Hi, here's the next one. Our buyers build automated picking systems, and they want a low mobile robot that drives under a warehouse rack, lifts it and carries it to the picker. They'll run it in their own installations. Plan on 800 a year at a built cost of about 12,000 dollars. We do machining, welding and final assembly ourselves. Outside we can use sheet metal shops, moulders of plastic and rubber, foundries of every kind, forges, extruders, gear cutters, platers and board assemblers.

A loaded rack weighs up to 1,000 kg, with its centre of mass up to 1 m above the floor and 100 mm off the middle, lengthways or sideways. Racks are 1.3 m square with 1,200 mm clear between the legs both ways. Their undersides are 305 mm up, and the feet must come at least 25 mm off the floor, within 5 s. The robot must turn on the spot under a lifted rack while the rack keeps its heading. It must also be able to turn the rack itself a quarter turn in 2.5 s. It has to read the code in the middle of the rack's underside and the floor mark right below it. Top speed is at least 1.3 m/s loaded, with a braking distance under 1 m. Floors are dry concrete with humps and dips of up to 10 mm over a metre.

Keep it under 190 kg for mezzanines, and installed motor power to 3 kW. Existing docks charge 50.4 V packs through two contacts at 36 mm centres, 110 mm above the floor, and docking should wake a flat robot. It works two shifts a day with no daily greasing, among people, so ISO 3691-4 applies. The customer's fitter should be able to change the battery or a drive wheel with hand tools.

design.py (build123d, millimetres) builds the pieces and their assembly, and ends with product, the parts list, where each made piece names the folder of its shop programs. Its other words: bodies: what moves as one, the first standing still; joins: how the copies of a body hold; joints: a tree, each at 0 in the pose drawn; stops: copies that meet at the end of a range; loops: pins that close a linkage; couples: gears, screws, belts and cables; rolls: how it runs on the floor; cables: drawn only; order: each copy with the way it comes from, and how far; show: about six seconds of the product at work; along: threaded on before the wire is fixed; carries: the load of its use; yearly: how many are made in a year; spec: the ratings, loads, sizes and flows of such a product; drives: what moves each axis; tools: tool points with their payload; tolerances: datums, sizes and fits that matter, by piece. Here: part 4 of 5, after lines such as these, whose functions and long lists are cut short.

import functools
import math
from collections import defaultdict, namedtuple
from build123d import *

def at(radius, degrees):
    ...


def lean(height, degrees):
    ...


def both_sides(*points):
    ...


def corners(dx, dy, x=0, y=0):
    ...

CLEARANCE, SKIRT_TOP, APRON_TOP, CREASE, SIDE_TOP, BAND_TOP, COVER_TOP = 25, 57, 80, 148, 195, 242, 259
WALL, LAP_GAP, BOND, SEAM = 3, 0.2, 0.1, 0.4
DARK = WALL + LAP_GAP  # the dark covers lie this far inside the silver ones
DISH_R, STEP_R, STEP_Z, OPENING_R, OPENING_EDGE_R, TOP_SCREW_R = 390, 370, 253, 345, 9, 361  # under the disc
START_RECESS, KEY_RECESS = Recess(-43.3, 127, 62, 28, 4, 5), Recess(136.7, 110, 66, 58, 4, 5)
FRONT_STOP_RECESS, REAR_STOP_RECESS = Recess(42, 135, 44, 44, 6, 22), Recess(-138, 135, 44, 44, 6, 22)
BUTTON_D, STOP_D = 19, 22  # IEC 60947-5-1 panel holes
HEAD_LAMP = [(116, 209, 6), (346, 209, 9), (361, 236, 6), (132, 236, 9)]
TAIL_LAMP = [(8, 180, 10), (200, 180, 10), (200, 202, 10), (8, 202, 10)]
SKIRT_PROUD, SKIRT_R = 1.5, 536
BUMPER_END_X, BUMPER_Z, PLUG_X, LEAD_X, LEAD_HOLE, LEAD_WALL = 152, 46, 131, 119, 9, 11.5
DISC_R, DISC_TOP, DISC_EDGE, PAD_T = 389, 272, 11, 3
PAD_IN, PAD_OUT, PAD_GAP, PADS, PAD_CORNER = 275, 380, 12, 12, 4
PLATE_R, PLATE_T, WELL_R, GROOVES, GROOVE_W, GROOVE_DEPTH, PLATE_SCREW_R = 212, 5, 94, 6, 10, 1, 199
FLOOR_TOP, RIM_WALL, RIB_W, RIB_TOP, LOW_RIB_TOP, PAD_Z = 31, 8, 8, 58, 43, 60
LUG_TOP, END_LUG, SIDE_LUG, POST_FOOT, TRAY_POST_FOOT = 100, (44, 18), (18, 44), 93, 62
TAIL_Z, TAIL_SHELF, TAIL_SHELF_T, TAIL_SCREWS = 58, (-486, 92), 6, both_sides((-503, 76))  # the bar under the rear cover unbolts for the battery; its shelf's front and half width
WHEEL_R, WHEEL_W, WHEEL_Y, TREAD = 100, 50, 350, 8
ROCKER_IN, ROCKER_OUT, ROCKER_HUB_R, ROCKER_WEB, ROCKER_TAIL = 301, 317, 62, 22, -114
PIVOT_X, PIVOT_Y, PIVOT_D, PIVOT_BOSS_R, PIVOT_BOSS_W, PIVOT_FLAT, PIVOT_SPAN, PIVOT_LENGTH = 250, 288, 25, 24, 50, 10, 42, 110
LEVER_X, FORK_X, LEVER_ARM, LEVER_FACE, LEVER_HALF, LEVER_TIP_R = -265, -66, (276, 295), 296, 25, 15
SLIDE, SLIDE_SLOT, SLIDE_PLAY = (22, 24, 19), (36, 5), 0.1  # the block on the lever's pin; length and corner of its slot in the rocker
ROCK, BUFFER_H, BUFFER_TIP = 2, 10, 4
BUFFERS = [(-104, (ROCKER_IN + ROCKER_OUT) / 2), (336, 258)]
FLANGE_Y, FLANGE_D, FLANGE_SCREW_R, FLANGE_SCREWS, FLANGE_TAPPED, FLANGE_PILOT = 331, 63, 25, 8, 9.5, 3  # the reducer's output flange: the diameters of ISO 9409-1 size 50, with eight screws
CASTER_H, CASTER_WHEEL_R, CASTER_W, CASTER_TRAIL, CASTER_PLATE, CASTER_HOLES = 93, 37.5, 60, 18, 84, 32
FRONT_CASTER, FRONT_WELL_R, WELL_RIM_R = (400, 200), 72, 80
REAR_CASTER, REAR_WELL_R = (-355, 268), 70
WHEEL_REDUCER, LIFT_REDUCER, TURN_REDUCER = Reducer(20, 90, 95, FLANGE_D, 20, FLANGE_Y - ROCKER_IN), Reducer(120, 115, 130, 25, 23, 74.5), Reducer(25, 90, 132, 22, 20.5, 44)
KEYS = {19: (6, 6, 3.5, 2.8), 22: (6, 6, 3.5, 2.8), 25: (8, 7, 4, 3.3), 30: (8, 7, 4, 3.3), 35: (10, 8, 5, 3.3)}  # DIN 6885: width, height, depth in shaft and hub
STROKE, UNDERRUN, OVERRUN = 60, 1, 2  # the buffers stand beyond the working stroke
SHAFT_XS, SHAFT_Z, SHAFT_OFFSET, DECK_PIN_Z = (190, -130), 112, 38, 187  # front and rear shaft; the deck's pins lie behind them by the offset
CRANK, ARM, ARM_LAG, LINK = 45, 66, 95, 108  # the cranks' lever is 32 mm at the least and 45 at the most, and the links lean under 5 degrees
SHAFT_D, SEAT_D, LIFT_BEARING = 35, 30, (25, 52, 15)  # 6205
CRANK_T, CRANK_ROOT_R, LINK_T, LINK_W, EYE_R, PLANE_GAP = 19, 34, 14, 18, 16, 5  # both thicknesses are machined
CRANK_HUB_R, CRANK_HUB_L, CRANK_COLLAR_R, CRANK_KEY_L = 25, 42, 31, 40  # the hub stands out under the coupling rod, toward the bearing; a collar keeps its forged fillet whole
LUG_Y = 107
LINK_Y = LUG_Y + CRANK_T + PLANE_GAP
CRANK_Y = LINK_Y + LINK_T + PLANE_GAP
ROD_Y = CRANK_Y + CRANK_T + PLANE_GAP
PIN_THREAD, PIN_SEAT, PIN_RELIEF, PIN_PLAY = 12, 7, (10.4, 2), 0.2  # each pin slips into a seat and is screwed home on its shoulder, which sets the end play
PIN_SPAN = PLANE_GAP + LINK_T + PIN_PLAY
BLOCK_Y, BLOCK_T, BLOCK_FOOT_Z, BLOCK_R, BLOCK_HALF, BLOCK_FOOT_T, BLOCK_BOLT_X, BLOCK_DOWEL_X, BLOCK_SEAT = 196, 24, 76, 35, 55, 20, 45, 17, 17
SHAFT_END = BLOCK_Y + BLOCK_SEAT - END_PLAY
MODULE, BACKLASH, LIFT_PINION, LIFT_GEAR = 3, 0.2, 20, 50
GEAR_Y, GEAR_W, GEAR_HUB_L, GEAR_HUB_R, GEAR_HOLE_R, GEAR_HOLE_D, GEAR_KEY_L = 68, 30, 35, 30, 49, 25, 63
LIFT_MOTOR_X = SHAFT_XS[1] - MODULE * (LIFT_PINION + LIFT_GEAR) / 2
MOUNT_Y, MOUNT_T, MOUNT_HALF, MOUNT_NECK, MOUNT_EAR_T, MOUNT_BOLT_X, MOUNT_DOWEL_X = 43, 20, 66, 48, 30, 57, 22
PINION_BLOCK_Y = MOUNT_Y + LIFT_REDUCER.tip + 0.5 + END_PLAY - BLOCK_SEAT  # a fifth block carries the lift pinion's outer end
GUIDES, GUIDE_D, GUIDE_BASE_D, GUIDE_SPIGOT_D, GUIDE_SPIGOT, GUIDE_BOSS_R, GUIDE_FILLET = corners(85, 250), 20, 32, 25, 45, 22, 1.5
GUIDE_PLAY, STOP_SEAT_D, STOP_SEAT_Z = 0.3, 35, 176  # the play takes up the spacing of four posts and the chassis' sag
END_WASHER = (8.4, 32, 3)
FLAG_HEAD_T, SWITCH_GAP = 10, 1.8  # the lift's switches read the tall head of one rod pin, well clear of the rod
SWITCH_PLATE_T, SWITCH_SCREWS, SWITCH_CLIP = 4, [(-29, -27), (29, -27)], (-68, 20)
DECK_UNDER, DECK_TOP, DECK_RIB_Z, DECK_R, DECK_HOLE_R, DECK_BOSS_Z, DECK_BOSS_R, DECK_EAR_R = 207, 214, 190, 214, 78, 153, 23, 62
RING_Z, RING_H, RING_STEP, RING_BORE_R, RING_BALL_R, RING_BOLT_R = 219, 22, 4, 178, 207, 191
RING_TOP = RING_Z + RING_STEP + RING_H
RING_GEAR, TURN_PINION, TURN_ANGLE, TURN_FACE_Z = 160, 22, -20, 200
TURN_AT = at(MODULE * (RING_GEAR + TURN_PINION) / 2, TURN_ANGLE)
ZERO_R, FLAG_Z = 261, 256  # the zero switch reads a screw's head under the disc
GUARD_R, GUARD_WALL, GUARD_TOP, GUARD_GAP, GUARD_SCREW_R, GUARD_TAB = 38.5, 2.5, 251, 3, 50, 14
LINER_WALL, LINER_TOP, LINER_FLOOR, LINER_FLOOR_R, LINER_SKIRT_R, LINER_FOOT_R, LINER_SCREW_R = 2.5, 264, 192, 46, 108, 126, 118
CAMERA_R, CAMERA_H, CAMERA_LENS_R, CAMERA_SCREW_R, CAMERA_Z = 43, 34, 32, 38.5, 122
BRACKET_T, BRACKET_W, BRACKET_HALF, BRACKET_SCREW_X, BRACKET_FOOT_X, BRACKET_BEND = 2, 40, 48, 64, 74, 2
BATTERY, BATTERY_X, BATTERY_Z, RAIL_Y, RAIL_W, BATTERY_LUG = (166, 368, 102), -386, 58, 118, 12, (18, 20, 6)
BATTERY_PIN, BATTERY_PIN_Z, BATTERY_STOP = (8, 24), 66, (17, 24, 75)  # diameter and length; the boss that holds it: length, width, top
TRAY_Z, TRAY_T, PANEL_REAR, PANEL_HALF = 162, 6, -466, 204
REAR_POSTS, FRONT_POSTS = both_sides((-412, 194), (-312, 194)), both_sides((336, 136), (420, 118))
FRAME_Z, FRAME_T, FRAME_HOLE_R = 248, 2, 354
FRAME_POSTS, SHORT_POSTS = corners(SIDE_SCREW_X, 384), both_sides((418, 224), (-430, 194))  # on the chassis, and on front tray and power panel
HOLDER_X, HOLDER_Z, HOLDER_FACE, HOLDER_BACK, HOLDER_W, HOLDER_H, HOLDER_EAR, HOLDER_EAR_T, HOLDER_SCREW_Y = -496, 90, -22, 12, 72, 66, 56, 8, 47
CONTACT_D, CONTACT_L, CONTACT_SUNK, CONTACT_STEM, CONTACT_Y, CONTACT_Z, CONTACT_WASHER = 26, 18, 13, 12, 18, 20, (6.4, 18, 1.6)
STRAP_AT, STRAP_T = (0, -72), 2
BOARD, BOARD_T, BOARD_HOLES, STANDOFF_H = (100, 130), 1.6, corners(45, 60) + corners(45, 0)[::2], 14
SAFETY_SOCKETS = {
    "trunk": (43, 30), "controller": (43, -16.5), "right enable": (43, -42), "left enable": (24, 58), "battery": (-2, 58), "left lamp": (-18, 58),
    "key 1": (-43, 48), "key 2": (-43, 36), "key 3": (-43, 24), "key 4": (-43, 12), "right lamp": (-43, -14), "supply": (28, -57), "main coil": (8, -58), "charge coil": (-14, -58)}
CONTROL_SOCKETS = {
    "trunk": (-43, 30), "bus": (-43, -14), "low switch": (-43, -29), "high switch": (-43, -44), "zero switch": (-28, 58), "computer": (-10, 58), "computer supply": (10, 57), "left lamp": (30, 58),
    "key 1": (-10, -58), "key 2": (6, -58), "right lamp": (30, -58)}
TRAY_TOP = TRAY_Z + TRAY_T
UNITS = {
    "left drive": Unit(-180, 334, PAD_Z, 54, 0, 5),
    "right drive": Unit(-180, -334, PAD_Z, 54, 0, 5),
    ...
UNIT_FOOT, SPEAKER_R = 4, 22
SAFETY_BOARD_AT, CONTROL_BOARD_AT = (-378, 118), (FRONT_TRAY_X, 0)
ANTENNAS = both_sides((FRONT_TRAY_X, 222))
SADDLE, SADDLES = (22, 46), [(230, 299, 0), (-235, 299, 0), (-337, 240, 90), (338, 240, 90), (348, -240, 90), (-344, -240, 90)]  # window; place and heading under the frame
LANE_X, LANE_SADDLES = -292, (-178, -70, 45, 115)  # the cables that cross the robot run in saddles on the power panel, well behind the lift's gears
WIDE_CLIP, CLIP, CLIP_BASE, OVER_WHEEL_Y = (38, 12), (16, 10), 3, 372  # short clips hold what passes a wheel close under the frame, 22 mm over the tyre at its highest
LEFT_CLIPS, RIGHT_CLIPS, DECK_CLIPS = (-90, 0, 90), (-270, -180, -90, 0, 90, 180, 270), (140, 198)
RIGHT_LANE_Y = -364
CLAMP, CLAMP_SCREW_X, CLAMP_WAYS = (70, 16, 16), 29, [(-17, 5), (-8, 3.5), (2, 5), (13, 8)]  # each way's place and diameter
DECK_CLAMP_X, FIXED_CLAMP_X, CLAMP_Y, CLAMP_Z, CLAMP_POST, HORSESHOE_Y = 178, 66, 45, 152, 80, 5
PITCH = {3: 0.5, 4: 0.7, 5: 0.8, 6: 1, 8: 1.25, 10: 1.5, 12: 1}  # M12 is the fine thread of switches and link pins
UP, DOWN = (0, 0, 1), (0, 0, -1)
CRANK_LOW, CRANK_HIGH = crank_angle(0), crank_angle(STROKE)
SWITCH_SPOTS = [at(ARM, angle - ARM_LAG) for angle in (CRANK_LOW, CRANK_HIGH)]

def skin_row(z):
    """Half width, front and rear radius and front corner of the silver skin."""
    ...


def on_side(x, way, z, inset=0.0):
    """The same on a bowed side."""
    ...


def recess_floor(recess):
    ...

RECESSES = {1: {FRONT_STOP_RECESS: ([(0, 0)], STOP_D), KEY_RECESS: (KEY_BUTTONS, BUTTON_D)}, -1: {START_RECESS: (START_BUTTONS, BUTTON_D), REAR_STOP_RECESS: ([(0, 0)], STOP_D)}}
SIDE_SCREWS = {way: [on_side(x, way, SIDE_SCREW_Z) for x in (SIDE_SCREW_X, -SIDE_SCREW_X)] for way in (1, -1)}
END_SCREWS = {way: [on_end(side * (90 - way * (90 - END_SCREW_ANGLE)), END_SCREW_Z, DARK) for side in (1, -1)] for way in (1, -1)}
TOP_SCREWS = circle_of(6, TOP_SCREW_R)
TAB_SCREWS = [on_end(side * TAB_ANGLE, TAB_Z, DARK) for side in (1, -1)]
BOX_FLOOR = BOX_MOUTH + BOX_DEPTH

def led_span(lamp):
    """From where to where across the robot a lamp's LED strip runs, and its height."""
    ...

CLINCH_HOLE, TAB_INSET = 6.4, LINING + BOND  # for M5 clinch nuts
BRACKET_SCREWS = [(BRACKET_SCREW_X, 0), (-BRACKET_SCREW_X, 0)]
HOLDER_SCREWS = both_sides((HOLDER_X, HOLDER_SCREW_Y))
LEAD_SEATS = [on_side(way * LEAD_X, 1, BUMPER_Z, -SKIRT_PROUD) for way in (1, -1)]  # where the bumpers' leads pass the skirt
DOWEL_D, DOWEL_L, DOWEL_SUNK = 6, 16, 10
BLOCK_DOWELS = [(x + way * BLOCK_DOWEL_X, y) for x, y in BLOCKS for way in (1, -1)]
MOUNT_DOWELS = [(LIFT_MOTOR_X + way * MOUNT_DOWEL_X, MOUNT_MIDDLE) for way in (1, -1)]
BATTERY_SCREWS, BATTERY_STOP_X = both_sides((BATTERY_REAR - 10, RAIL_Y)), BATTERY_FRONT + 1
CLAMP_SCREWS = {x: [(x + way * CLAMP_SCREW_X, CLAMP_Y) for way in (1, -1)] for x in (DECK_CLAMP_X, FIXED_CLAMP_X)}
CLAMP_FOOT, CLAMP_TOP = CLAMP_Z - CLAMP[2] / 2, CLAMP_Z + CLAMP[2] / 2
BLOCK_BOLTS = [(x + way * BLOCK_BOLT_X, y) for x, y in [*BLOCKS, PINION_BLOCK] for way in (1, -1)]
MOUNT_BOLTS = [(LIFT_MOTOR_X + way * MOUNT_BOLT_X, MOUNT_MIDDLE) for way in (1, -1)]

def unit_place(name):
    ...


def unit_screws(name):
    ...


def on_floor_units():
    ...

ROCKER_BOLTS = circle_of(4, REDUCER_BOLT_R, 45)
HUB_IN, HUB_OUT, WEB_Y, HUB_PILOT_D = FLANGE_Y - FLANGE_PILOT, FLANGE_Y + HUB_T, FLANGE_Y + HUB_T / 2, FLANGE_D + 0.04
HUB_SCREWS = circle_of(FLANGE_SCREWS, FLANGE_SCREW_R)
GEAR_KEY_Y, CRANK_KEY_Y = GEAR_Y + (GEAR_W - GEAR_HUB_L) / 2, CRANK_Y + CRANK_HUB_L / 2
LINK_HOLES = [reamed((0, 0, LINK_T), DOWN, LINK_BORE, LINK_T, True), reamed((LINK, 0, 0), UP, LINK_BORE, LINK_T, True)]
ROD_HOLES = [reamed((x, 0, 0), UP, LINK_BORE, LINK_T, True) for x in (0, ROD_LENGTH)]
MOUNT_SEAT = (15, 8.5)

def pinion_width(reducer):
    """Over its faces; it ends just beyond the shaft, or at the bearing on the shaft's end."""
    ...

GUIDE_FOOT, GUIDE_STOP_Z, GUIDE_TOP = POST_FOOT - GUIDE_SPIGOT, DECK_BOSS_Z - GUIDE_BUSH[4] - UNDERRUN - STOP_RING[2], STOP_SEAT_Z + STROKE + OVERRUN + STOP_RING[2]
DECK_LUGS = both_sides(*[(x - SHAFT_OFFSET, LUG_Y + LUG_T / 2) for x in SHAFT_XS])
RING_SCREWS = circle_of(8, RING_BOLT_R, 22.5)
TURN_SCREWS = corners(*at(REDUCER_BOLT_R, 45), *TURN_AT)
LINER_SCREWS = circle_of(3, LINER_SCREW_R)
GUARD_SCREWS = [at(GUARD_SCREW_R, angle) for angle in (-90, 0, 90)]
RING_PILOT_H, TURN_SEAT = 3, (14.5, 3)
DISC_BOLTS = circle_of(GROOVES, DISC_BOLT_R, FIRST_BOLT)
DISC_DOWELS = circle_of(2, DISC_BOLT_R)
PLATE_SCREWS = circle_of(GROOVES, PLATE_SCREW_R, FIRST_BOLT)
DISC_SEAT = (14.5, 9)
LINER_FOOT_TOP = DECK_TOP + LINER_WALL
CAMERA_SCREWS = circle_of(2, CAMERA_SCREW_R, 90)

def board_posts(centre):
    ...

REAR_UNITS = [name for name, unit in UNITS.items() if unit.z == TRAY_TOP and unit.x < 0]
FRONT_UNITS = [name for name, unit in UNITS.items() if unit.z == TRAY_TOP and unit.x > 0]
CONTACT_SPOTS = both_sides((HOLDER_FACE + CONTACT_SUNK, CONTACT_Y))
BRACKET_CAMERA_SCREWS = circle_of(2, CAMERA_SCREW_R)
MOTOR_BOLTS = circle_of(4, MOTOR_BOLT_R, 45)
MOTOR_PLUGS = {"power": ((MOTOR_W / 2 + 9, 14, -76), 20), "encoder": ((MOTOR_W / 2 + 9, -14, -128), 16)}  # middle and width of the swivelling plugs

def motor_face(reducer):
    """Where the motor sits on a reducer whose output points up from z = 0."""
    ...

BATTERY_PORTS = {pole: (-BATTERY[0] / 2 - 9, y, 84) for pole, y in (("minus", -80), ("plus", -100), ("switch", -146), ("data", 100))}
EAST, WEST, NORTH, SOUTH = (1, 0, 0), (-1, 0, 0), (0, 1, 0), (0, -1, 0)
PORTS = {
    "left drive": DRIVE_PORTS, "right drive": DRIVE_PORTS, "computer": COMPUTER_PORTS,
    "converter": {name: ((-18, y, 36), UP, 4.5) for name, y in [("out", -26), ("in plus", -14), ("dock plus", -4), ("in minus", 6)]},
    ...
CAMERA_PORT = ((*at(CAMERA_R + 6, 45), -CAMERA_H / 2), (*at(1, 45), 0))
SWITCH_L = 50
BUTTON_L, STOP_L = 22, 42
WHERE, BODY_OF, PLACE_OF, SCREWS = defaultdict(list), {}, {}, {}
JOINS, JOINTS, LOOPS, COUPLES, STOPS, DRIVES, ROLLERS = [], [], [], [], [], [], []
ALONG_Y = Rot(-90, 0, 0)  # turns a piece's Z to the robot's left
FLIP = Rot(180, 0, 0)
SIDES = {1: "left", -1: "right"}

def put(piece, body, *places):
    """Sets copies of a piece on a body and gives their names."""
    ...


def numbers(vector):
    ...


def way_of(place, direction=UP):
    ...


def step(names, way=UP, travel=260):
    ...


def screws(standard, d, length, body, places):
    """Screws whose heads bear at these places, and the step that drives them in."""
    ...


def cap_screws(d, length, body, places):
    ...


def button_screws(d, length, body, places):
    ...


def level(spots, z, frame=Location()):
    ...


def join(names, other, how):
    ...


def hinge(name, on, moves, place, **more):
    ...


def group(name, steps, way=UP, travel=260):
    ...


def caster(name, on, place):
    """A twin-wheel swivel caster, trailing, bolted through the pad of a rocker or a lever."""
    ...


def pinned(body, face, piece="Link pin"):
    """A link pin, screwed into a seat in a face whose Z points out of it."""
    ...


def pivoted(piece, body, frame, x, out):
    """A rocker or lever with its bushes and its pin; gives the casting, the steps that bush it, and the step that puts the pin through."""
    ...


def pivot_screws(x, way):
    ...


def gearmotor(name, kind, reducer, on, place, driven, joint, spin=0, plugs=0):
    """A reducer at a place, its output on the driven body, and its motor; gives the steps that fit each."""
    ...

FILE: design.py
# Every screw and nut goes in with medium-strength threadlocker, which is not listed as a join
MOTORS = {}
chassis = put("Chassis", "chassis", Location())[0]
ORDER = [{"put": [chassis]}]

dowels = put("Dowel", "chassis", *level(BLOCK_DOWELS, BLOCK_FOOT_Z - DOWEL_SUNK), *level(MOUNT_DOWELS, PAD_Z - DOWEL_SUNK))
battery_pin = put("Battery pin", "chassis", Pos(BATTERY_STOP_X - BATTERY_PIN[1] / 2, 0, BATTERY_PIN_Z) * Rot(0, 90, 0))
join(dowels + battery_pin, chassis, "press")
buffers = put("Rubber buffer", "chassis", *level(both_sides(*BUFFERS), PAD_Z))
posts = put("Guide post", "chassis", *level(GUIDES, 0))
join(posts, chassis, "press")
low_buffers = put("Stop ring", "chassis", *level(GUIDES, GUIDE_STOP_Z))
ORDER += [step(dowels, UP, 20), step(battery_pin, WEST, 20), step(buffers, UP, 20), step(posts, UP, 60), screws("ISO10642", 8, 35, "chassis", [Pos(x, y, CLEARANCE + 0.04) * FLIP for x, y in GUIDES]), step(low_buffers, UP, 110)]

grommets = put("Grommet", "chassis", *[seat.offset(-LEAD_WALL).location for seat in LEAD_SEATS])
join(grommets, chassis, "press")
ORDER += [step([grommet], -seat.z_dir, 8) for grommet, seat in zip(grommets, LEAD_SEATS)]

strap_place = Pos(*STRAP_AT, CLEARANCE)
ORDER += [step(put("Static strap", "chassis", strap_place), DOWN, 20), button_screws(5, 8, "chassis", [strap_place * Pos(0, 0, -STRAP_T) * FLIP])]

# Each rocker is built on the bench with its gearmotor and caster, and each lever with its caster; the floor sets their angles, between the rocker's two buffers
FIT_WHEELS = []
for k, (way, side) in enumerate(SIDES.items()):
    arm, lever, slide, wheel, out = f"{side} rocker", f"{side} lever", f"{side} slide", f"{side} wheel", (0, way, 0)
    frame = Pos(0, 0, WHEEL_R) * Rot(90 - 90 * way, 0, 0)
    axle, fork = frame * ALONG_Y, frame * Pos(FORK_X, LEVER_FACE, 0) * ALONG_Y
    rocker, bush, fit_pin = pivoted("Rocker", arm, frame, PIVOT_X, out)
    fit_reducer, fit_motor, output = gearmotor(wheel, "Wheel", WHEEL_REDUCER, arm, axle * Pos(0, 0, ROCKER_IN), wheel, wheel, plugs=-90 * way)
    ORDER += group(arm, [*bush, fit_reducer, cap_screws(8, 30, arm, level(ROCKER_BOLTS, ROCKER_OUT, axle)), *fit_motor, *caster(f"{side} front caster", arm, Pos(FRONT_CASTER[0], way * FRONT_CASTER[1], CASTER_H)), fit_pin])
    _, bush, fit_pin = pivoted("Lever", lever, frame, LEVER_X, out)
    ORDER += [pivot_screws(PIVOT_X, way), *group(lever, [*bush, *caster(f"{side} rear caster", lever, Pos(REAR_CASTER[0], way * REAR_CASTER[1], CASTER_H)), fit_pin]), pivot_screws(LEVER_X, way)]
    ORDER += [step(put("Slide block", slide, fork * Pos(0, 0, (PIN_SPAN - SLIDE[2]) / 2)), out, 30), pinned(lever, fork)]
    hub, tyre = put("Wheel hub", wheel, axle) + put("Tyre", wheel, axle)
    join([tyre], hub, "overmould")
    FIT_WHEELS += [{"group": wheel, "steps": [{"put": [hub]}, {"put": [tyre], "in_place": "poured"}]}, {"put": [f"@{wheel}"], "path": [[0, 7 * way, 0], [0, 0, -2 * WHEEL_R]]}, cap_screws(6, 20, wheel, level(HUB_SCREWS, HUB_OUT, axle))]
    hinge(arm, "chassis", arm, Pos(PIVOT_X, way * PIVOT_Y, WHEEL_R) * ALONG_Y, range=[-ROCK, ROCK], holds_by="load")
    hinge(lever, "chassis", lever, Pos(LEVER_X, way * PIVOT_Y, WHEEL_R) * ALONG_Y)
    JOINTS.append({"name": slide, "type": "slide", "on": arm, "moves": slide, "at": [FORK_X, way * ROCKER_IN, WHEEL_R], "axis": [1, 0, 0]})
    LOOPS.append({"between": [slide, lever], "at": [FORK_X, way * ROCKER_IN, WHEEL_R], "axis": [0, 1, 0]})
    hinge(wheel, arm, wheel, Pos(0, way * WHEEL_Y, WHEEL_R) * ALONG_Y)
    STOPS += [{"joint": arm, "at": -ROCK, "between": [rocker, buffers[k]]}, {"joint": arm, "at": ROCK, "between": [rocker, buffers[k + 2]]}]
    DRIVES.append({"joint": wheel, "by": [MOTORS[wheel][0], MOTORS[wheel][3]], "rated": 45, "peak": 130, "speed": 745, "brake": True})
    ROLLERS.append([wheel, tyre])

floor_camera = put("Code camera", "chassis", Pos(0, 0, CAMERA_Z - CAMERA_H) * FLIP)
ORDER += group("floor camera", [{"put": put("Camera bracket", "chassis", Location())}, step(floor_camera, DOWN, 70), button_screws(4, 8, "chassis", level(BRACKET_CAMERA_SCREWS, CAMERA_Z + BRACKET_T))])
ORDER.append(button_screws(5, 12, "chassis", level(BRACKET_SCREWS, PAD_Z + BRACKET_T)))
ORDER += [step(put("Clamp post", "chassis", *level(CLAMP_SCREWS[FIXED_CLAMP_X], CLAMP_FOOT - CLAMP_POST)), UP, 20), step(put("Cable clamp", "chassis", Pos(FIXED_CLAMP_X, CLAMP_Y, CLAMP_Z) * Rot(0, 0, 180)), UP, 20)]
ORDER.append(button_screws(6, 25, "chassis", level(CLAMP_SCREWS[FIXED_CLAMP_X], CLAMP_TOP)))


# Lift. The loops tie its hinges to the deck's stroke, so that the cranks swing under 90 degrees and no further; the hinges are given no range
def across(x, y, z, degrees=0):
    """A plane across the robot has X forward, Y up and Z to the right."""
    return Pos(x, y, z) * Rot(90, 0, 0) * Rot(0, 0, degrees)


def outward(x, y, z):
    """A place whose Z points away from the robot's middle."""
    return Pos(x, y, z) * Rot(-math.copysign(90, y), 0, 0)


def bushed_bar(piece, body, place, holes):
    bar = put(piece, body, place)
    bushes = put("Link bush", body, *[place * Plane(hole.at, z_dir=hole.along).location for hole in holes])
    join(bushes, bar[0], "press")
    return [{"put": bar}, *[step([bush], -way_of(PLACE_OF[bush]), 20) for bush in bushes]]


SWITCH_REACH = BLOCK_Y + BLOCK_T + SWITCH_PLATE_T - (ROD_Y + LINK_T + PIN_PLAY + FLAG_HEAD_T + SWITCH_GAP)
link_dx, link_dz = at(CRANK, CRANK_LOW)
arm_dx, arm_dz = SWITCH_SPOTS[0]
link_heading = math.degrees(math.atan2(DECK_PIN_Z - SHAFT_Z - link_dz, -SHAFT_OFFSET - link_dx))
rod_eye = lambda x, way: outward(x + arm_dx, way * ROD_Y, SHAFT_Z + arm_dz)
blocks, shaft_groups = {}, {}

for x, end in zip(SHAFT_XS, ("front", "rear")):
    cranks, turned = f"{end} cranks", across(x, 0, SHAFT_Z, CRANK_LOW) * FLIP
    shaft = put("Drive shaft" if end == "rear" else "Follower shaft", cranks, turned)
    steps = [{"put": shaft}]
    hinge(cranks, "chassis", cranks, Pos(x, 0, SHAFT_Z) * ALONG_Y)
    if end == "rear":
        gear = put("Lift gear", cranks, turned * Pos(0, 0, GEAR_Y))
        set_screw = turned * Pos(SHAFT_D / 2 - KEYS[SHAFT_D][2] + KEYS[SHAFT_D][1] + 10, 0, GEAR_Y - GEAR_HUB_L / 2) * Rot(0, 90, 0)
        steps += [step(put("Gear key", cranks, turned * Pos(SHAFT_D / 2 - KEYS[SHAFT_D][2], 0, GEAR_KEY_Y)), way_of(turned, EAST), 10), step(gear, NORTH, 195), step(put("Set screw", cranks, set_screw), way_of(set_screw), 14)]
    after_pressing = []  # both cranks are pressed up to their shoulders first, oiled, with the anvil under the shaft's bare end
    for way, side in SIDES.items():
        link, out = f"{end} {side} link", (0, way, 0)
        foot = (x + link_dx, way * LINK_Y, SHAFT_Z + link_dz)
        key = put("Crank key", cranks, turned * Pos(SEAT_D / 2 - KEYS[SEAT_D][2], 0, way * CRANK_KEY_Y))
        arm = put(f"{side.capitalize()} crank", cranks, across(x, way * (CRANK_Y + CRANK_T / 2) + CRANK_T / 2, SHAFT_Z, CRANK_LOW))
        link_steps = bushed_bar("Lift link", link, across(*foot, link_heading) * Rot(90 + 90 * way, 0, 0), LINK_HOLES) + [step(arm, out, 10), pinned(cranks, outward(*foot) * Pos(0, 0, CRANK_Y - LINK_Y) * FLIP)]
        seat = outward(x, way * (SHAFT_END - LIFT_BEARING[2]), SHAFT_Z)
        inner, outer = put("Lift bearing inner ring", cranks, seat) + put("Lift bearing outer ring", "chassis", seat)
        blocks[end, way] = Pos(x, way * (BLOCK_Y + BLOCK_T), SHAFT_Z) * Rot(0, 0, 90 - 90 * way) * Rot(90, 0, 0)
        housing = put("Bearing block", "chassis", blocks[end, way])
        join([*arm, inner], shaft[0], "press")
        steps += [step(key, way_of(turned, EAST), 10), *group(link, link_steps, out, 70)]
        if end == "front":  # the coupling rods are pinned to the front cranks on the bench
            rod = f"{side} rod"
            after_pressing += group(rod, bushed_bar("Coupling rod", rod, rod_eye(SHAFT_XS[1], way), ROD_HOLES), out, 70) + [pinned(cranks, rod_eye(x, way) * Pos(0, 0, -PLANE_GAP), "Flag pin" if side == "left" else "Link pin")]
        after_pressing += [step(put("Shaft spacer", cranks, outward(x, way * (CRANK_Y + CRANK_HUB_L), SHAFT_Z)), out, 50), step([inner, outer], out, 25), step(housing, out, 25)]
        hinge(link, cranks, link, Pos(*foot) * ALONG_Y)
        LOOPS.append({"between": [link, "deck"], "at": [x - SHAFT_OFFSET, way * LINK_Y, DECK_PIN_Z], "axis": [0, 1, 0]})
    steps += after_pressing
    if end == "front":
        plate_place = blocks[end, 1] * Pos(0, 0, -SWITCH_PLATE_T)
        plate, clip = put("Switch plate", "chassis", plate_place), put("Cable clip", "chassis", plate_place * Pos(*SWITCH_CLIP) * Rot(0, 0, 90))
        join(clip, plate[0], "glue")
        steps += [step(plate, NORTH, 10), cap_screws(4, 12, "chassis", [spot * FLIP for spot in level(SWITCH_SCREWS, 0, plate_place)]), step(clip, NORTH, 10)]
    shaft_groups[end] = group(cranks, steps)
ORDER += shaft_groups["rear"] + shaft_groups["front"]
ORDER.append(cap_screws(8, 35, "chassis", level(BLOCK_BOLTS[:-2], BLOCK_FOOT_Z + BLOCK_FOOT_T)))

for way, side in SIDES.items():
    rod, (front_eye, rear_eye) = f"{side} rod", [rod_eye(x, way) for x in SHAFT_XS]
    ORDER.append(pinned("rear cranks", rear_eye * Pos(0, 0, -PLANE_GAP)))
    hinge(rod, "rear cranks", rod, Pos(rear_eye.position) * ALONG_Y)
    LOOPS.append({"between": [rod, "front cranks"], "at": numbers(front_eye.position), "axis": [0, 1, 0]})
lift_switches = put("Lift switch", "chassis", *level(SWITCH_SPOTS, SWITCH_REACH, plate_place))
ORDER += [step(put("Switch nut", "chassis", *level(SWITCH_SPOTS, SWITCH_PLATE_T, plate_place)), UP, 100), step(lift_switches, NORTH, 35)]


def meshing(toward, wheel_turn, wheel, teeth):
    """How far a pinion is turned to mesh with a wheel that sees it in the direction toward."""
    return (toward + 180 + 180 / teeth + (toward - wheel_turn) * wheel / teeth) % (360 / teeth)


def pinion_steps(piece, body, reducer, place, between=()):
    """The pinion, what follows it on the shaft, and the washer and screw that clamp them."""
    gear = put(piece, body, place * Pos(0, 0, reducer.collar))
    top = place * Pos(0, 0, reducer.tip + 0.5)
    return [step(gear, way_of(place), 60), *between, step(put("End washer", body, top), way_of(place), 10), button_screws(8, 16, body, [top * Pos(0, 0, END_WASHER[2])])]


lift_axis, mount_place = Pos(LIFT_MOTOR_X, MOUNT_Y, SHAFT_Z) * ALONG_Y, Pos(LIFT_MOTOR_X, MOUNT_Y, SHAFT_Z) * Rot(0, 0, 180) * Rot(90, 0, 0)
lift_spin = meshing(180, -CRANK_LOW, LIFT_GEAR, LIFT_PINION)
fit_reducer, fit_motor, _ = gearmotor("lift", "Lift", LIFT_REDUCER, "chassis", lift_axis, "lift pinion", "lift pinion", lift_spin, plugs=-90)
seat = lift_axis * Pos(0, 0, LIFT_REDUCER.collar + pinion_width(LIFT_REDUCER))
pinion_bearing = put("Lift bearing inner ring", "lift pinion", seat) + put("Lift bearing outer ring", "chassis", seat)
pinion_block = put("Bearing block", "chassis", Pos(LIFT_MOTOR_X, PINION_BLOCK_Y + BLOCK_T, SHAFT_Z) * Rot(90, 0, 0))  # it has no dowels: its bearing sets it in line
ORDER += group("lift gearmotor", [{"put": put("Motor mount", "chassis", mount_place)}, fit_reducer, cap_screws(8, 25, "chassis", level(ROCKER_BOLTS, MOUNT_T - MOUNT_SEAT[1], mount_place)), *fit_motor])
ORDER += [cap_screws(8, 45, "chassis", level(MOUNT_BOLTS, PAD_Z + MOUNT_EAR_T)), *pinion_steps("Lift pinion", "lift pinion", LIFT_REDUCER, lift_axis * Rot(0, 0, lift_spin), [step(pinion_bearing, NORTH, 20)])]
ORDER += [{"put": pinion_block, "path": [[0, 25, 0], [-10, 0, 0], [0, 0, 200]]}, cap_screws(8, 35, "chassis", level(BLOCK_BOLTS[-2:], BLOCK_FOOT_Z + BLOCK_FOOT_T))]
hinge("lift pinion", "chassis", "lift pinion", lift_axis)
COUPLES.append({"follows": "lift pinion", "drive": "rear cranks", "ratio": -LIFT_GEAR / LIFT_PINION, "between": ["Lift pinion-1", "Lift gear-1"]})

# Deck with the slewing ring, the turntable's gearmotor and the camera well
deck = put("Deck", "deck", Location())
guide_bushes = put("Guide bush", "deck", *level(GUIDES, DECK_BOSS_Z))
lug_faces = [outward(x, math.copysign(LUG_Y + CRANK_T, y), DECK_PIN_Z) for x, y in DECK_LUGS]
sleeves, deck_clips = put("Lug sleeve", "deck", *lug_faces), put("Cable clip", "deck", *[Pos(GUIDES[0][0], y, DECK_RIB_Z - 0.5) * Rot(0, 0, 90) for y in DECK_CLIPS])
join(guide_bushes + sleeves, deck[0], "press")
join(deck_clips, deck[0], "glue")
turn_axis, turn_spin = Pos(*TURN_AT, TURN_FACE_Z), meshing(TURN_ANGLE, 0, RING_GEAR, TURN_PINION)
fit_reducer, fit_motor, _ = gearmotor("turntable", "Turn", TURN_REDUCER, "deck", turn_axis, "turn pinion", "turn pinion", turn_spin, plugs=90)
ring = put("Slewing ring", "deck", Location()) + put("Slewing gear", "disc", Location())
ring_dowels = put("Dowel", "disc", *level(DISC_DOWELS, RING_TOP - DOWEL_SUNK))
join(ring_dowels, ring[1], "press")  # on the bench, with the anvil under the geared ring, so that no force passes the balls
ZERO_FACE = FLAG_Z - 5.5
zero_switch = put("Zero switch", "deck", Pos(0, ZERO_R, ZERO_FACE))
shelf_camera = put("Code camera", "deck", Pos(0, 0, LINER_FLOOR - LINER_WALL))
ORDER += group("deck", [
    {"put": deck}, step(guide_bushes, DOWN, 30), step(sleeves[::2], NORTH, 20), step(sleeves[1::2], SOUTH, 20), step(deck_clips, DOWN, 10),
    step(put("Cable clamp", "deck", Pos(DECK_CLAMP_X, CLAMP_Y, CLAMP_Z)), DOWN, 10), button_screws(6, 25, "deck", [seat * FLIP for seat in level(CLAMP_SCREWS[DECK_CLAMP_X], CLAMP_FOOT)]),
    fit_reducer, cap_screws(8, 25, "deck", level(TURN_SCREWS, DECK_TOP - TURN_SEAT[1])), *fit_motor,
    *group("slewing ring", [{"put": ring}, step(ring_dowels, UP, 15)], UP, 40), cap_screws(8, 40, "deck", level(RING_SCREWS, RING_Z + RING_H)),
    *pinion_steps("Turn pinion", "turn pinion", TURN_REDUCER, turn_axis * Rot(0, 0, turn_spin)), step(zero_switch, DOWN, 45),
    step(put("Pinion guard", "deck", Pos(*TURN_AT)), UP, 45), button_screws(4, 8, "deck", level(GUARD_SCREWS, DECK_TOP + GUARD_WALL, Pos(*TURN_AT))),
    *group("well", [{"put": put("Well liner", "deck", Location())}, step(shelf_camera, DOWN, 15), button_screws(4, 8, "deck", level(CAMERA_SCREWS, LINER_FLOOR))], UP, 120),
    button_screws(4, 8, "deck", level(LINER_SCREWS, LINER_FOOT_TOP))])
ORDER += [pinned("deck", face) for face in lug_faces]
high_buffers = put("Stop ring", "deck", *level(GUIDES, STOP_SEAT_Z))
join(high_buffers, deck[0], "glue")
stop_washers = put("End washer", "chassis", *level(GUIDES, GUIDE_TOP))
ORDER += [step(high_buffers, UP, 80), step(stop_washers, UP, 20), button_screws(8, 16, "chassis", level(GUIDES, GUIDE_TOP + END_WASHER[2]))]
JOINTS.append({"name": "lift", "type": "slide", "on": "chassis", "moves": "deck", "at": [0, 0, DECK_TOP], "axis": [0, 0, 1], "range": [-UNDERRUN, STROKE + OVERRUN]})
STOPS += [{"joint": "lift", "at": -UNDERRUN, "between": [guide_bushes[0], low_buffers[0]]}, {"joint": "lift", "at": STROKE + OVERRUN, "between": [high_buffers[0], stop_washers[0]]}]
hinge("turntable", "deck", "disc", Pos(0, 0, RING_TOP))
hinge("turn pinion", "deck", "turn pinion", turn_axis)
COUPLES.append({"follows": "turn pinion", "drive": "turntable", "ratio": -RING_GEAR / TURN_PINION, "between": ["Turn pinion-1", "Slewing gear-1"]})
DRIVES += [
    {"joint": "lift", "by": [MOTORS["lift"][0], MOTORS["lift"][3]], "rated": 12000, "peak": 19000, "speed": 25, "brake": True},
    {"joint": "turntable", "by": [MOTORS["turntable"][0], MOTORS["turntable"][3]], "rated": 390, "peak": 900, "speed": 99, "brake": True}]

# Electrics
def bolted(names):
    steps = []
    for name in names:
        unit, piece = UNITS[name], "Servo drive" if name.endswith("drive") else name.capitalize()
        copies = put(piece, "chassis", unit_place(name))
        steps += [step(copies), cap_screws(unit.thread, 10 if unit.z == TRAY_TOP else 16, "chassis", level(unit_screws(name), unit.z + UNIT_FOOT))]
    return steps


def tray(piece, board, centre, units):
    plate = put(piece, "chassis", Pos(0, 0, TRAY_Z))
    standoffs = put("Standoff", "chassis", *level(board_posts(centre), TRAY_Z))
    join(standoffs, plate[0], "press")
    top = TRAY_Z + STANDOFF_H
    return [{"put": plate}, step(standoffs, DOWN, 15), step(put(board, "chassis", Pos(*centre, top)), UP, 40), button_screws(3, 6, "chassis", level(board_posts(centre), top + BOARD_T)), *bolted(units)]


ORDER += [*bolted(on_floor_units()), step(put("Tray post", "chassis", *level(REAR_POSTS + FRONT_POSTS, TRAY_POST_FOOT)), UP, 20)]
lane_saddles = put("Wire saddle", "chassis", *[Pos(LANE_X, y, TRAY_TOP) * Rot(0, 0, 90) * FLIP for y in LANE_SADDLES])
join(lane_saddles, "Power panel-1", "glue")
ORDER += group("power panel", [*tray("Power panel", "Safety board", SAFETY_BOARD_AT, REAR_UNITS), step(lane_saddles, UP, 10)])
antennas = put("Antenna", "chassis", *level(ANTENNAS, TRAY_TOP))
ORDER += group("front tray", [*tray("Front tray", "Control board", CONTROL_BOARD_AT, FRONT_UNITS), step(antennas, UP, 15)])
ORDER.append(cap_screws(6, 16, "chassis", level(REAR_POSTS + FRONT_POSTS, TRAY_TOP)))

# Behind the rear cover lie the fuses and the battery's plugs. With the tail bar lifted aside on its two leads, the battery draws straight out
battery = put("Battery", "chassis", Pos(BATTERY_X, 0, BATTERY_Z))
ORDER += [step(battery, WEST, 260), cap_screws(6, 20, "chassis", level(BATTERY_SCREWS, BATTERY_Z + BATTERY_LUG[2]))]
holder_place = Pos(HOLDER_X, 0, HOLDER_Z)
contacts = put("Charge contact", "chassis", *[spot * Rot(0, -90, 0) for spot in level(CONTACT_SPOTS, CONTACT_Z, holder_place)])
terminals = [spot * Rot(0, 90, 0) for spot in level(both_sides((HOLDER_BACK + CONTACT_WASHER[2], CONTACT_Y)), CONTACT_Z, holder_place)]
contact_washers = put("Contact washer", "chassis", *[seat * Pos(0, 0, -CONTACT_WASHER[2]) for seat in terminals])
holder = put("Contact holder", "chassis", holder_place)
join(contacts, holder[0], "press")
ORDER += group("tail bar", [
    {"put": put("Tail bar", "chassis", Location())}, *group("charging contacts", [{"put": holder}, step(contacts, WEST, 40), step(contact_washers, EAST, 10), cap_screws(6, 12, "chassis", terminals)], UP, 20),
    cap_screws(5, 20, "chassis", level(HOLDER_SCREWS, HOLDER_Z + HOLDER_EAR_T))], WEST, 120)
ORDER.append(screws("ISO10642", 8, 20, "chassis", level(TAIL_SCREWS, TAIL_Z + TAIL_SHELF_T - 0.04)))


# Covers
def end_skin(way, end, lamp, inside, path):
    """An end cover with its lamps, built on the bench, and its screws."""
    cover, back = put(f"{end} cover", "chassis", Location()), (-way, 0, 0)
    lining = put(inside, "chassis", Location())
    join(lining, cover[0], "glue")
    steps = [{"put": cover}, step(lining, back, 100)]
    for side, name in SIDES.items():
        lens_copy, box, led = (put(f"{name.capitalize()}{lamp} {part}", "chassis", Location())[0] for part in ("lens", "light box", "LED strip"))
        join([cover[0], box], lens_copy, "glue")
        join([led], box, "glue")
        steps += [step([lens_copy], back, 30), *group(f"{name}{lamp} lamp", [{"put": [box]}, step([led], (way, 0, 0), 30)], back, 40)]
    return [{"group": f"{end} skin", "steps": steps}, {"put": [f"@{end} skin"], "path": path}, *[button_screws(5, 12, "chassis", [seat.location]) for seat in END_SCREWS[way] + TAB_SCREWS * (way < 0)]]


ORDER += end_skin(1, "Front", "", "Scanner niche", [[0, 0, 50], [220, 0, 0]])
cover_frame = put("Cover frame", "chassis", Location())
clinch_nuts = put("Clinch nut", "chassis", *[spot * FLIP for spot in level(TOP_SCREWS, FRAME_Z)])
tab_nuts = put("Clinch nut", "chassis", *[seat.offset(DARK - TAB_INSET - FRAME_T).location * FLIP for seat in TAB_SCREWS])
join(clinch_nuts + tab_nuts, cover_frame[0], "press")
saddles = put("Wire saddle", "chassis", *[Pos(x, y, FRAME_Z) * Rot(0, 0, heading) for x, y, heading in SADDLES])
saddles += put("Wide cable clip", "chassis", *[Pos(x, OVER_WHEEL_Y, FRAME_Z) for x in LEFT_CLIPS]) + put("Cable clip", "chassis", *[Pos(x, RIGHT_LANE_Y, FRAME_Z) for x in RIGHT_CLIPS])
join(saddles, cover_frame[0], "glue")
frame_posts = put("Frame post", "chassis", *level(FRAME_POSTS, POST_FOOT)) + put("Short frame post", "chassis", *level(SHORT_POSTS, TRAY_TOP))
ORDER += [step(frame_posts, UP, 20), *group("cover frame", [{"put": cover_frame}, step(clinch_nuts, DOWN, 10), *[step([nut], way_of(PLACE_OF[nut]), 10) for nut in tab_nuts], step(saddles, DOWN, 10)], UP, 60)]
ORDER.append(button_screws(6, 12, "chassis", level(FRAME_POSTS + SHORT_POSTS, FRAME_Z + FRAME_T)))

# The wheels go in before the side covers, from below, and come out the same way: side cover off, eight screws, and the robot on blocks
ORDER += FIT_WHEELS

BUTTONS = {}
for way, side in SIDES.items():
    cover, strip = put(f"{side.capitalize()} cover", "chassis", Location()) + put(f"{side.capitalize()} band", "chassis", Location())
    join([strip], cover, "glue")
    steps = [{"put": [cover]}, step([strip], (0, -way, 0), 60)]
    for recess, (spots, d) in RECESSES[way].items():
        seats = level(spots, 0, recess_floor(recess).location)
        kinds = ["Power button", "Push button"] if recess == START_RECESS else ["Stop button" if d == STOP_D else "Push button"] * len(seats)
        BUTTONS[recess] = [put(kind, "chassis", seat)[0] for kind, seat in zip(kinds, seats)]
        heads = put("Stop mushroom", "chassis", *seats) if d == STOP_D else []
        nuts = put(f"Panel nut M{d}", "chassis", *[seat * Pos(0, 0, -WALL) * FLIP for seat in seats])
        steps += [step(BUTTONS[recess] + heads, way_of(seats[0]), 50), step(nuts, -way_of(seats[0]), 45)]
    ORDER += [*group(f"{side} cover", steps, (0, way, 0), 200), *[button_screws(5, 12, "chassis", [seat.location]) for seat in SIDE_SCREWS[way]]]

bumpers = put("Bumper", "chassis", Location(), Rot(0, 0, 180))
plugs = put("Bumper plug", "chassis", *[on_side(x, way, BUMPER_Z, -SKIRT_PROUD).location * Rot(0, 0, 180 * (x * way > 0)) for x, way in corners(PLUG_X, 1)])
join(bumpers + plugs, chassis, "glue")
ORDER += [step(bumpers[:1], EAST, 400), step(bumpers[1:], WEST, 400), step(plugs[::2], NORTH, 20), step(plugs[1::2], SOUTH, 20)]
ORDER += [step(put("Top cover", "chassis", Location()), UP, 60), button_screws(5, 8, "chassis", level(TOP_SCREWS, STEP_Z))]

disc = put("Disc", "disc", Location())
pads = put("Pad", "disc", *[Rot(0, 0, 360 * (k + 0.5) / PADS) * Pos(0, 0, DISC_TOP) for k in range(PADS)])
join(pads, disc[0], "glue")
ORDER += group("disc", [{"put": disc}, step(pads, UP, 10), button_screws(6, 8, "disc", [Pos(0, ZERO_R, FLAG_Z) * FLIP])], UP, 60)
ORDER += [cap_screws(8, 35, "disc", level(DISC_BOLTS, DISC_TOP - DISC_SEAT[1])), step(put("Centre plate", "disc", Pos(0, 0, DISC_TOP - PLATE_T)), UP, 20)]
ORDER.append(screws("ISO10642", 4, 12, "disc", level(PLATE_SCREWS, DISC_TOP - GROOVE_DEPTH - 0.02)))
ORDER += end_skin(-1, "Rear", " tail", "Rear window", [[-220, 0, 0]])


# ================================================================ cables

# Saddles and clips under the frame and on the power panel carry the long looms. The plugs and lugs with their strain relief, and the ties at both ends of the wheel motors' free bends, are not drawn
Port = namedtuple("Port", "body at way")
Loop = namedtuple("Loop", "x y z radius")  # the free bend between a moving body and the chassis
RED, BLUE, ORANGE, GREEN, GREY, BLACK = "#c0281e rubber", "#1f3f9f rubber", "#e8781e rubber", "#2f8f4f rubber", "grey rubber", "black rubber"


def port(copy, where, way):
    return Port(BODY_OF[copy], (PLACE_OF[copy] * Pos(*where)).position, way_of(PLACE_OF[copy], way))


def on_unit(name, socket):
    copy = {"left drive": "Servo drive-1", "right drive": "Servo drive-2"}.get(name, f"{name.capitalize()}-1")
    return port(copy, *PORTS[name][socket][:2])


def on_battery(pole):
    return port(battery[0], BATTERY_PORTS[pole], UP)


def on_controller(socket):
    return on_unit("safety controller", socket)


def on_safety(socket):
    return port("Safety board-1", (*SAFETY_SOCKETS[socket], BOARD_T), UP)


def on_control(socket):
    return port("Control board-1", (*CONTROL_SOCKETS[socket], BOARD_T), UP)


def on_motor(name, kind, way):
    middle, width = MOTOR_PLUGS[kind]
    body, where, _ = port(MOTORS[name][0], middle, UP)
    return Port(body, where + Vector(way) * width / 2, Vector(way))


def on_tail(copy, length, beside=0):
    return port(copy, (0, beside, -length), DOWN)


def on_contact(k):
    return Port("chassis", terminals[k].position + Vector(4.5, 0, 5), Vector(UP))


def on_lamp(way, side):
    _, y, z = led_span(HEAD_LAMP if way > 0 else TAIL_LAMP)
    radius = skin_row(z)[1 if way > 0 else 2] - BOX_FLOOR + BOND
    return Port("chassis", Vector(way * math.sqrt(radius**2 - (y - 8) ** 2), side * (y - 8), z), Vector(-way, 0, 0))


def on_bumper(way):
    seat = on_side(way * BUMPER_END_X, 1, BUMPER_Z, -SKIRT_PROUD - 2.2)
    return Port("chassis", seat.origin, seat.x_dir * way)

def lead(d, finish, start, end, *bends):
    """A cable from port to port round its corners, bent to a little over three diameters."""
    points = [start.at, *[Vector(bend[:3]) for bend in bends], end.at]
    ways = [(b - a).normalized() for a, b in zip(points, points[1:])]
    body, through = start.body, [(start.body, start.at, ways[0])]
    for bend, corner, before, after in zip(bends, points[1:], ways, ways[1:]):
        free = isinstance(bend, Loop)
        reach = lean(bend.radius if free else 3.1 * d, before.get_angle(after) / 2)
        through.append((body, corner - before * reach, before))
        body = end.body if free else body
        through.append((body, corner + after * reach, after))
    through.append((end.body, end.at, ways[-1]))
    kept = [point for point, following in zip(through, through[1:]) if (following[1] - point[1]).length > 1] + through[-1:]
    return {"d": d, "finish": finish, "through": [[body, numbers(where), numbers(way)] for body, where, way in kept]}


def deck_lead(way, finish, start, on_deck, y_in, y_out, on_chassis, end):
    """A lead from the deck. It runs straight from y_in through the deck's clamp, hangs free as a horseshoe, and runs through the fixed clamp to y_out."""
    aside, d = CLAMP_WAYS[way]
    moving, fixed = (Port(body, Vector(x, HORSESHOE_Y, CLAMP_Z), None) for body, x in (("deck", DECK_CLAMP_X + aside), ("chassis", FIXED_CLAMP_X - aside)))
    halves = lead(d, finish, start, moving, *on_deck, (moving.at.X, y_in, CLAMP_Z)), lead(d, finish, fixed, end, (fixed.at.X, y_out, CLAMP_Z), *on_chassis)
    return {**halves[0], "through": halves[0]["through"] + halves[1]["through"]}


def wheel_bend(way, x, y, z, low):
    """A wheel motor's lead rises behind the coupling rod, and bends freely over the lever."""
    return (x - 9, way * 205, low), (x, way * 232, z), Loop(x, way * y, z, y - 250)


CABLES = [
    # Battery circuit, 50.4 V
    lead(8, RED, on_battery("plus"), on_unit("isolator", "in"), (-478, -100, 194), (-447, -136, 194), (-447, -215, 194)),
    lead(8, RED, on_unit("isolator", "out"), on_unit("fuse", "in"), (-437, -235, 192), (-399, -212, 192)),
    lead(8, RED, on_unit("fuse", "branch"), on_unit("main contactor", "in"), (-392, -76, 192), (-338, -76, 192)),
    lead(8, RED, on_unit("fuse", "out"), on_unit("charge contactor", "in")),
    lead(8, RED, on_unit("charge contactor", "out"), on_contact(0), (-406, 68, 192), (-478, 60, 192), (-478, 60, 147), (-478, 18, 137)),
    lead(8, BLUE, on_battery("minus"), on_unit("minus bar", "in"), (-478, -80, 200), (-343, -149, 236)),
    lead(8, BLUE, on_unit("minus bar", "contact"), on_contact(1), (-343, -127, 236), (-478, -60, 197), (-478, -60, 147), (-478, -18, 137)),
    lead(7, RED, on_unit("main contactor", "out"), on_unit("left drive", "plus"), (-290, 14, 192), (-290, 356, 192), (-214, 356, 192)),
    lead(7, BLUE, on_unit("minus bar", "left drive"), on_unit("left drive", "minus"), (-290, -126, 180), (-290, 312, 180), (-214, 312, 180)),
    lead(7, RED, on_unit("main contactor", "second out"), on_unit("right drive", "plus"), (-290, -10, 192), (-290, -312, 192), (-214, -312, 192)),
    lead(7, BLUE, on_unit("minus bar", "right drive"), on_unit("right drive", "minus"), (-290, -150, 180), (-290, -356, 180), (-214, -356, 180)),
    lead(3.5, RED, on_unit("fuse", "tap"), on_unit("converter", "in plus"), (-392, -169, 220), (-310, -169, 220), (-310, 149, 220), (-266, 149, 220)),
    lead(3.5, RED, on_unit("charge contactor", "tap"), on_unit("fuse", "dock in"), (-416, 12, 238), (-406, -140, 238)),
    lead(3.5, RED, on_unit("fuse", "dock out"), on_unit("converter", "dock plus"), (-392, -160, 220), (-315, -160, 220), (-315, 159, 220), (-266, 159, 220)),
    lead(3.5, BLUE, on_unit("minus bar", "converter"), on_unit("converter", "in minus"), (-328, -126, 220), (-320, -60, 220), (-320, 169, 220), (-266, 169, 220)),
    lead(3, BLACK, on_tail(BUTTONS[START_RECESS][0], BUTTON_L, -4), on_battery("switch"), (336, -342, 122), (336, -342, 237), (300, -367, 237), (-336, -367, 237), (-336, -212, 226), (-440, -212, 226), (-478, -146, 212)),
    # Motors: phases with brake pair, and encoders
    lead(8, ORANGE, on_motor("left wheel", "power", WEST), on_unit("left drive", "motor a"), (-53, 130, 149), (-53, 130, 99), *wheel_bend(1, -44, 298, 178, 99), (-114, 298, 178), (-146, 356, 186)),
    lead(5, GREEN, on_motor("left wheel", "encoder", NORTH), on_unit("left drive", "encoder a"), (-14, 116, 149), (-63, 116, 149), (-63, 116, 110), *wheel_bend(1, -54, 288, 178, 110), (-157, 288, 178), (-157, 338, 178), (-168, 356, 178)),
    lead(8, ORANGE, on_motor("right wheel", "power", WEST), on_unit("right drive", "motor a"), (-53, -130, 149), (-53, -130, 99), *wheel_bend(-1, -44, 298, 178, 99), (-104, -298, 178), (-146, -312, 186)),
    lead(5, GREEN, on_motor("right wheel", "encoder", WEST), on_unit("right drive", "encoder a"), (-63, -78, 149), (-63, -78, 110), *wheel_bend(-1, -54, 288, 178, 110), (-146, -288, 178), (-168, -312, 178)),
    lead(8, ORANGE, on_motor("lift", "power", UP), on_unit("right drive", "motor b"), (-221, -163, 220), (-221, -344, 220), (-146, -356, 210)),
    lead(5, GREEN, on_motor("lift", "encoder", UP), on_unit("right drive", "encoder b"), (-249, -215, 200), (-249, -356, 200), (-168, -356, 200)),
    deck_lead(3, ORANGE, on_motor("turntable", "power", WEST), [], 78, 80, [(118.5, 232, 90), (118.5, 232, 156), (118.5, 357.5, 237.5), (-118, 357.5, 237.5), (-146, 312, 222)], on_unit("left drive", "motor b")),
    deck_lead(2, GREEN, on_motor("turntable", "encoder", WEST), [(225, 130, 161)], 95, 80, [(126, 232, 96), (126, 232, 150), (126, 364.5, 236), (-135, 364.5, 236), (-168, 312, 222)], on_unit("left drive", "encoder b")),
    # 24 V, CAN and the stop circuit
    lead(5, RED, on_unit("converter", "out"), on_safety("supply"), (-266, 137, 214), (-350, 137, 214), (-350, 61, 214)),
    lead(7, GREY, on_safety("trunk"), on_control("trunk"), (-335, 148, 220), (-335, 304, 220), (335, 304, 220), (335, 30, 220)),
    lead(4, GREY, on_battery("data"), on_safety("battery"), (-478, 100, 200), (-445, 112, 236), (-380, 176, 236)),
    lead(4, GREY, on_control("bus"), on_unit("left drive", "bus in"), (335, -14, 228), (335, 307, 228), (-191, 307, 228), (-191, 356, 218)),
    lead(4, GREY, on_unit("left drive", "bus out"), on_unit("right drive", "bus in"), (-191, 312, 189), (-250, 326, 189), (-284, 290, 208), (-284, -312, 208), (-191, -312, 208)),
    lead(5, BLACK, on_safety("left enable"), on_unit("left drive", "enable"), (-354, 176, 204), (-299, 176, 204), (-299, 334, 204), (-191, 334, 204)),
    lead(5, BLACK, on_safety("right enable"), on_unit("right drive", "enable"), (-335, 76, 204), (-299, 76, 204), (-299, -334, 209), (-191, -334, 209)),
    lead(3, BLACK, on_safety("main coil"), on_unit("main contactor", "coil"), (-370, 60, 232), (-370, 2, 232), (-338, 2, 232)),
    lead(3, BLACK, on_safety("charge coil"), on_unit("charge contactor", "coil"), (-392, 60, 236), (-406, 2, 236)),
    lead(5, BLACK, on_controller("board"), on_safety("controller"), (136, 358, 212), (134, 370, 236), (-200, 370, 236), (-303, 360, 226), (-303, 101.5, 226), (-335, 101.5, 226)),
    lead(4, BLACK, on_tail(BUTTONS[FRONT_STOP_RECESS][0], STOP_L), on_controller("front stop"), (339, 306, 133), (339, 306, 196), (290, 358, 196), (196, 358, 196)),
    lead(4, BLACK, on_tail(BUTTONS[REAR_STOP_RECESS][0], STOP_L), on_controller("rear stop"), (-344, -310, 134), (-344, -310, 239), (-337, 375, 239), (-110, 375, 235.5), (130, 375, 235.5), (151, 358, 235.5)),
    lead(3, BLACK, on_bumper(1), on_controller("front bumper"), (119, 410, 46), (119, 376, 46), (119, 376, 182), (136, 334, 182)),
    lead(3, BLACK, on_bumper(-1), on_controller("rear bumper"), (-119, 410, 46), (-119, 380, 46), (-119, 388, 235), (140, 388, 235), (181, 358, 235)),
    lead(4, BLACK, on_unit("front scanner", "field"), on_controller("front scanner"), (452, 96, 112), (400, 113, 112), (400, 113, 236), (343, 113, 236), (343, 334, 236), (166, 334, 236)),
    lead(4, BLACK, on_unit("front scanner", "select"), on_controller("field select"), (464, 140, 112), (390, 121, 112), (390, 121, 241), (337, 121, 241), (337, 334, 241), (151, 334, 241)),
    lead(4, GREEN, on_unit("left drive", "speed"), on_controller("left speed"), (-168, 334, 205), (-128, 380, 205), (-108, 380, 235.5), (136, 380, 235.5), (166, 358, 235.5)),
    lead(4, GREEN, on_unit("right drive", "speed"), on_controller("right speed"), (-168, -334, 226), (-130, -360, 237.5), (290, -360, 237.5), (341, -320, 213), (341, 334, 213), (181, 334, 213)),
    # Buttons, lamps and position switches
    lead(3, BLACK, on_tail(BUTTONS[KEY_RECESS][0], BUTTON_L), on_safety("key 1"), (-369.5, 323.5, 123), (-369.5, 323.5, 200), (-365, 216, 200), (-421, 216, 200), (-421, 166, 200)),
    lead(3, BLACK, on_tail(BUTTONS[KEY_RECESS][1], BUTTON_L), on_safety("key 2"), (-370, 324, 95), (-361, 328, 135), (-361, 328, 208), (-361, 216, 208), (-421, 216, 208), (-421, 154, 208)),
    lead(3, BLACK, on_tail(BUTTONS[KEY_RECESS][2], BUTTON_L), on_safety("key 3"), (-343, 348, 123), (-343, 348, 212), (-343, 200, 212), (-390, 142, 212), (-421, 142, 212)),
    lead(3, BLACK, on_tail(BUTTONS[KEY_RECESS][3], BUTTON_L), on_safety("key 4"), (-337, 342, 95), (-337, 342, 206), (-344, 300, 228), (-344, 130, 228), (-421, 130, 228)),
    lead(3, BLACK, on_tail(BUTTONS[START_RECESS][0], BUTTON_L, 4), on_control("key 1"), (342, -347, 130), (345, -347, 242), (345, -58, 242), (368, -58, 242)),
    lead(3, BLACK, on_tail(BUTTONS[START_RECESS][1], BUTTON_L), on_control("key 2"), (374, -328, 126), (352, -328, 126), (352, -328, 242), (352, -80, 242), (384, -80, 242), (384, -58, 242)),
    lead(3, BLACK, on_lamp(1, 1), on_control("left lamp"), (346, 334, 222), (346, 58, 222), (408, 58, 222)),
    lead(3, BLACK, on_lamp(1, -1), on_control("right lamp"), (356, -334, 222), (356, -200, 222), (408, -150, 222), (408, -58, 222)),
    lead(3, BLACK, on_lamp(-1, 1), on_safety("left lamp"), (-450, 188, 191), (-450, 188, 216), (-396, 176, 216)),
    lead(3, BLACK, on_lamp(-1, -1), on_safety("right lamp"), (-459, -188, 191), (-459, -188, 244), (-459, 104, 244), (-421, 104, 244)),
    lead(3.5, BLACK, on_tail(lift_switches[0], SWITCH_L), on_control("low switch"), (146, 263, 161), (146, 263, 139), (308, 263, 139), (308, 263, 200), (308, -29, 200), (335, -29, 200)),
    lead(3.5, BLACK, on_tail(lift_switches[1], SWITCH_L), on_control("high switch"), (234, 269, 161), (234, 269, 139), (314, 269, 139), (314, 269, 206), (314, -44, 206), (335, -44, 206)),
    deck_lead(1, BLACK, on_tail(zero_switch[0], SWITCH_L), [(0, 261, 181), (85, 214, 181), (85, 115, 181)], 80, 84, [(74, 84, 100), (156, 66, 100), (156, 66, 63), (320, 66, 63), (320, 66, 200), (350, 58, 200)], on_control("zero switch")),
    # Computer, and what it feeds and reads
    lead(4, RED, on_control("computer supply"), on_unit("computer", "supply"), (388, 57, 204), (388, 104, 204), (388, 104, 157), (388, 70, 157), (348, 70, 157)),
    lead(4, GREY, on_control("computer"), on_unit("computer", "control"), (368, 58, 204), (368, 104, 204), (368, 104, 157), (428, 104, 157), (428, 70, 157), (398, 70, 157)),
    lead(5, GREEN, on_unit("front scanner", "data"), on_unit("computer", "front scanner"), (452, -96, 112), (398, -96, 112), (398, -96, 157), (398, 25, 157)),
    lead(5, GREEN, on_unit("rear scanner", "data"), on_unit("computer", "rear scanner"), (-455, 52, 190), (-455, 52, 220), (-331, 52, 227), (-331, 294, 233), (320, 294, 233), (320, 294, 155), (348, 230, 155), (348, 40, 155)),
    lead(5, GREEN, port(floor_camera[0], *CAMERA_PORT), on_unit("computer", "floor camera"), (52, -52, 105), (156, -20, 105), (156, -20, 63), (308, -20, 63), (308, -20, 144), (348, -20, 144)),
    deck_lead(0, GREEN, port(shelf_camera[0], *CAMERA_PORT), [(62, 62, 172.5)], 72, 72, [(83, 72, 100), (156, 10, 100), (156, 10, 63), (308, 10, 63), (308, 10, 144), (348, 10, 144)], on_unit("computer", "shelf camera")),
    lead(5, GREEN, on_unit("radio", "data"), on_unit("computer", "radio"), (378, 96, 182), (378, 96, 112), (340, 96, 112), (340, 96, 149), (340, 55, 149), (398, 48, 149)),
    lead(3, BLACK, on_unit("speaker", "in"), on_unit("computer", "speaker"), (378, -116, 178), (378, -116, 149), (356, -116, 149), (356, -60, 149), (398, -60, 149)),
    lead(2.5, BLACK, on_unit("radio", "near"), on_tail(antennas[0], 7), (398, 248, 182), (356, 248, 182), (356, 248, 144), (356, 222, 144), (378, 222, 144)),
    lead(2.5, BLACK, on_unit("radio", "far"), on_tail(antennas[1], 7), (358, 178, 216), (358, 148, 216), (358, 148, 172), (358, -112, 172), (378, -112, 172), (378, -112, 144), (378, -222, 144)),
]


# ================================================================ product


def thread(d, start, end, male=False, pitch=None):
    return {"male": male, "d": d, "pitch": pitch or PITCH[d], "from": numbers(start), "to": numbers(end)}


def reducer_pieces(kind, reducer, name, grams):
    seat = motor_face(reducer)
    case = [thread(8, (x, y, 0), (x, y, -19)) for x, y in ROCKER_BOLTS] + [thread(5, (seat * Pos(x, y, 0)).position, (seat * Pos(x, y, 14)).position) for x, y in MOTOR_BOLTS]
    output = [thread(6, (x, y, reducer.tip), (x, y, reducer.tip - FLANGE_TAPPED)) for x, y in HUB_SCREWS] if reducer == WHEEL_REDUCER else [thread(8, (0, 0, reducer.tip), (0, 0, reducer.tip - 18))]
    return {
        f"{kind} reducer": bought(name, "#9a9da1 paint", grams[0], threads=case),
        f"{kind} reducer input": bought(name, "steel", grams[1]),
        f"{kind} reducer output": bought(name, "steel", grams[2], threads=output)}


def pin_threads(holes):
    return [thread(PIN_THREAD, Vector(hole.at) + Vector(hole.along) * PIN_SEAT, Vector(hole.at) + Vector(hole.along) * hole.depth) for hole in holes]


def made(folder, material, finish, **more):
    return {"folder": folder, "material": material, "finish": finish, **more}


def bought(name, finish, grams, **more):
    return {"bought": name, "finish": finish, "grams": grams, **more}


def spacer(length):
    return bought(f"hex spacer M6 x {length} male-female, aluminium", "aluminium", round(0.24 * length), material="aluminium", threads=[thread(6, (0, 0, 0), (0, 0, -10), True), thread(6, (0, 0, length), (0, 0, length - 14))])


SILVER, GLOSS, CHARCOAL, TINT = "#c9cbce paint", "#0c0c0e paint", "#303033 paint", "#0b1214 plastic"
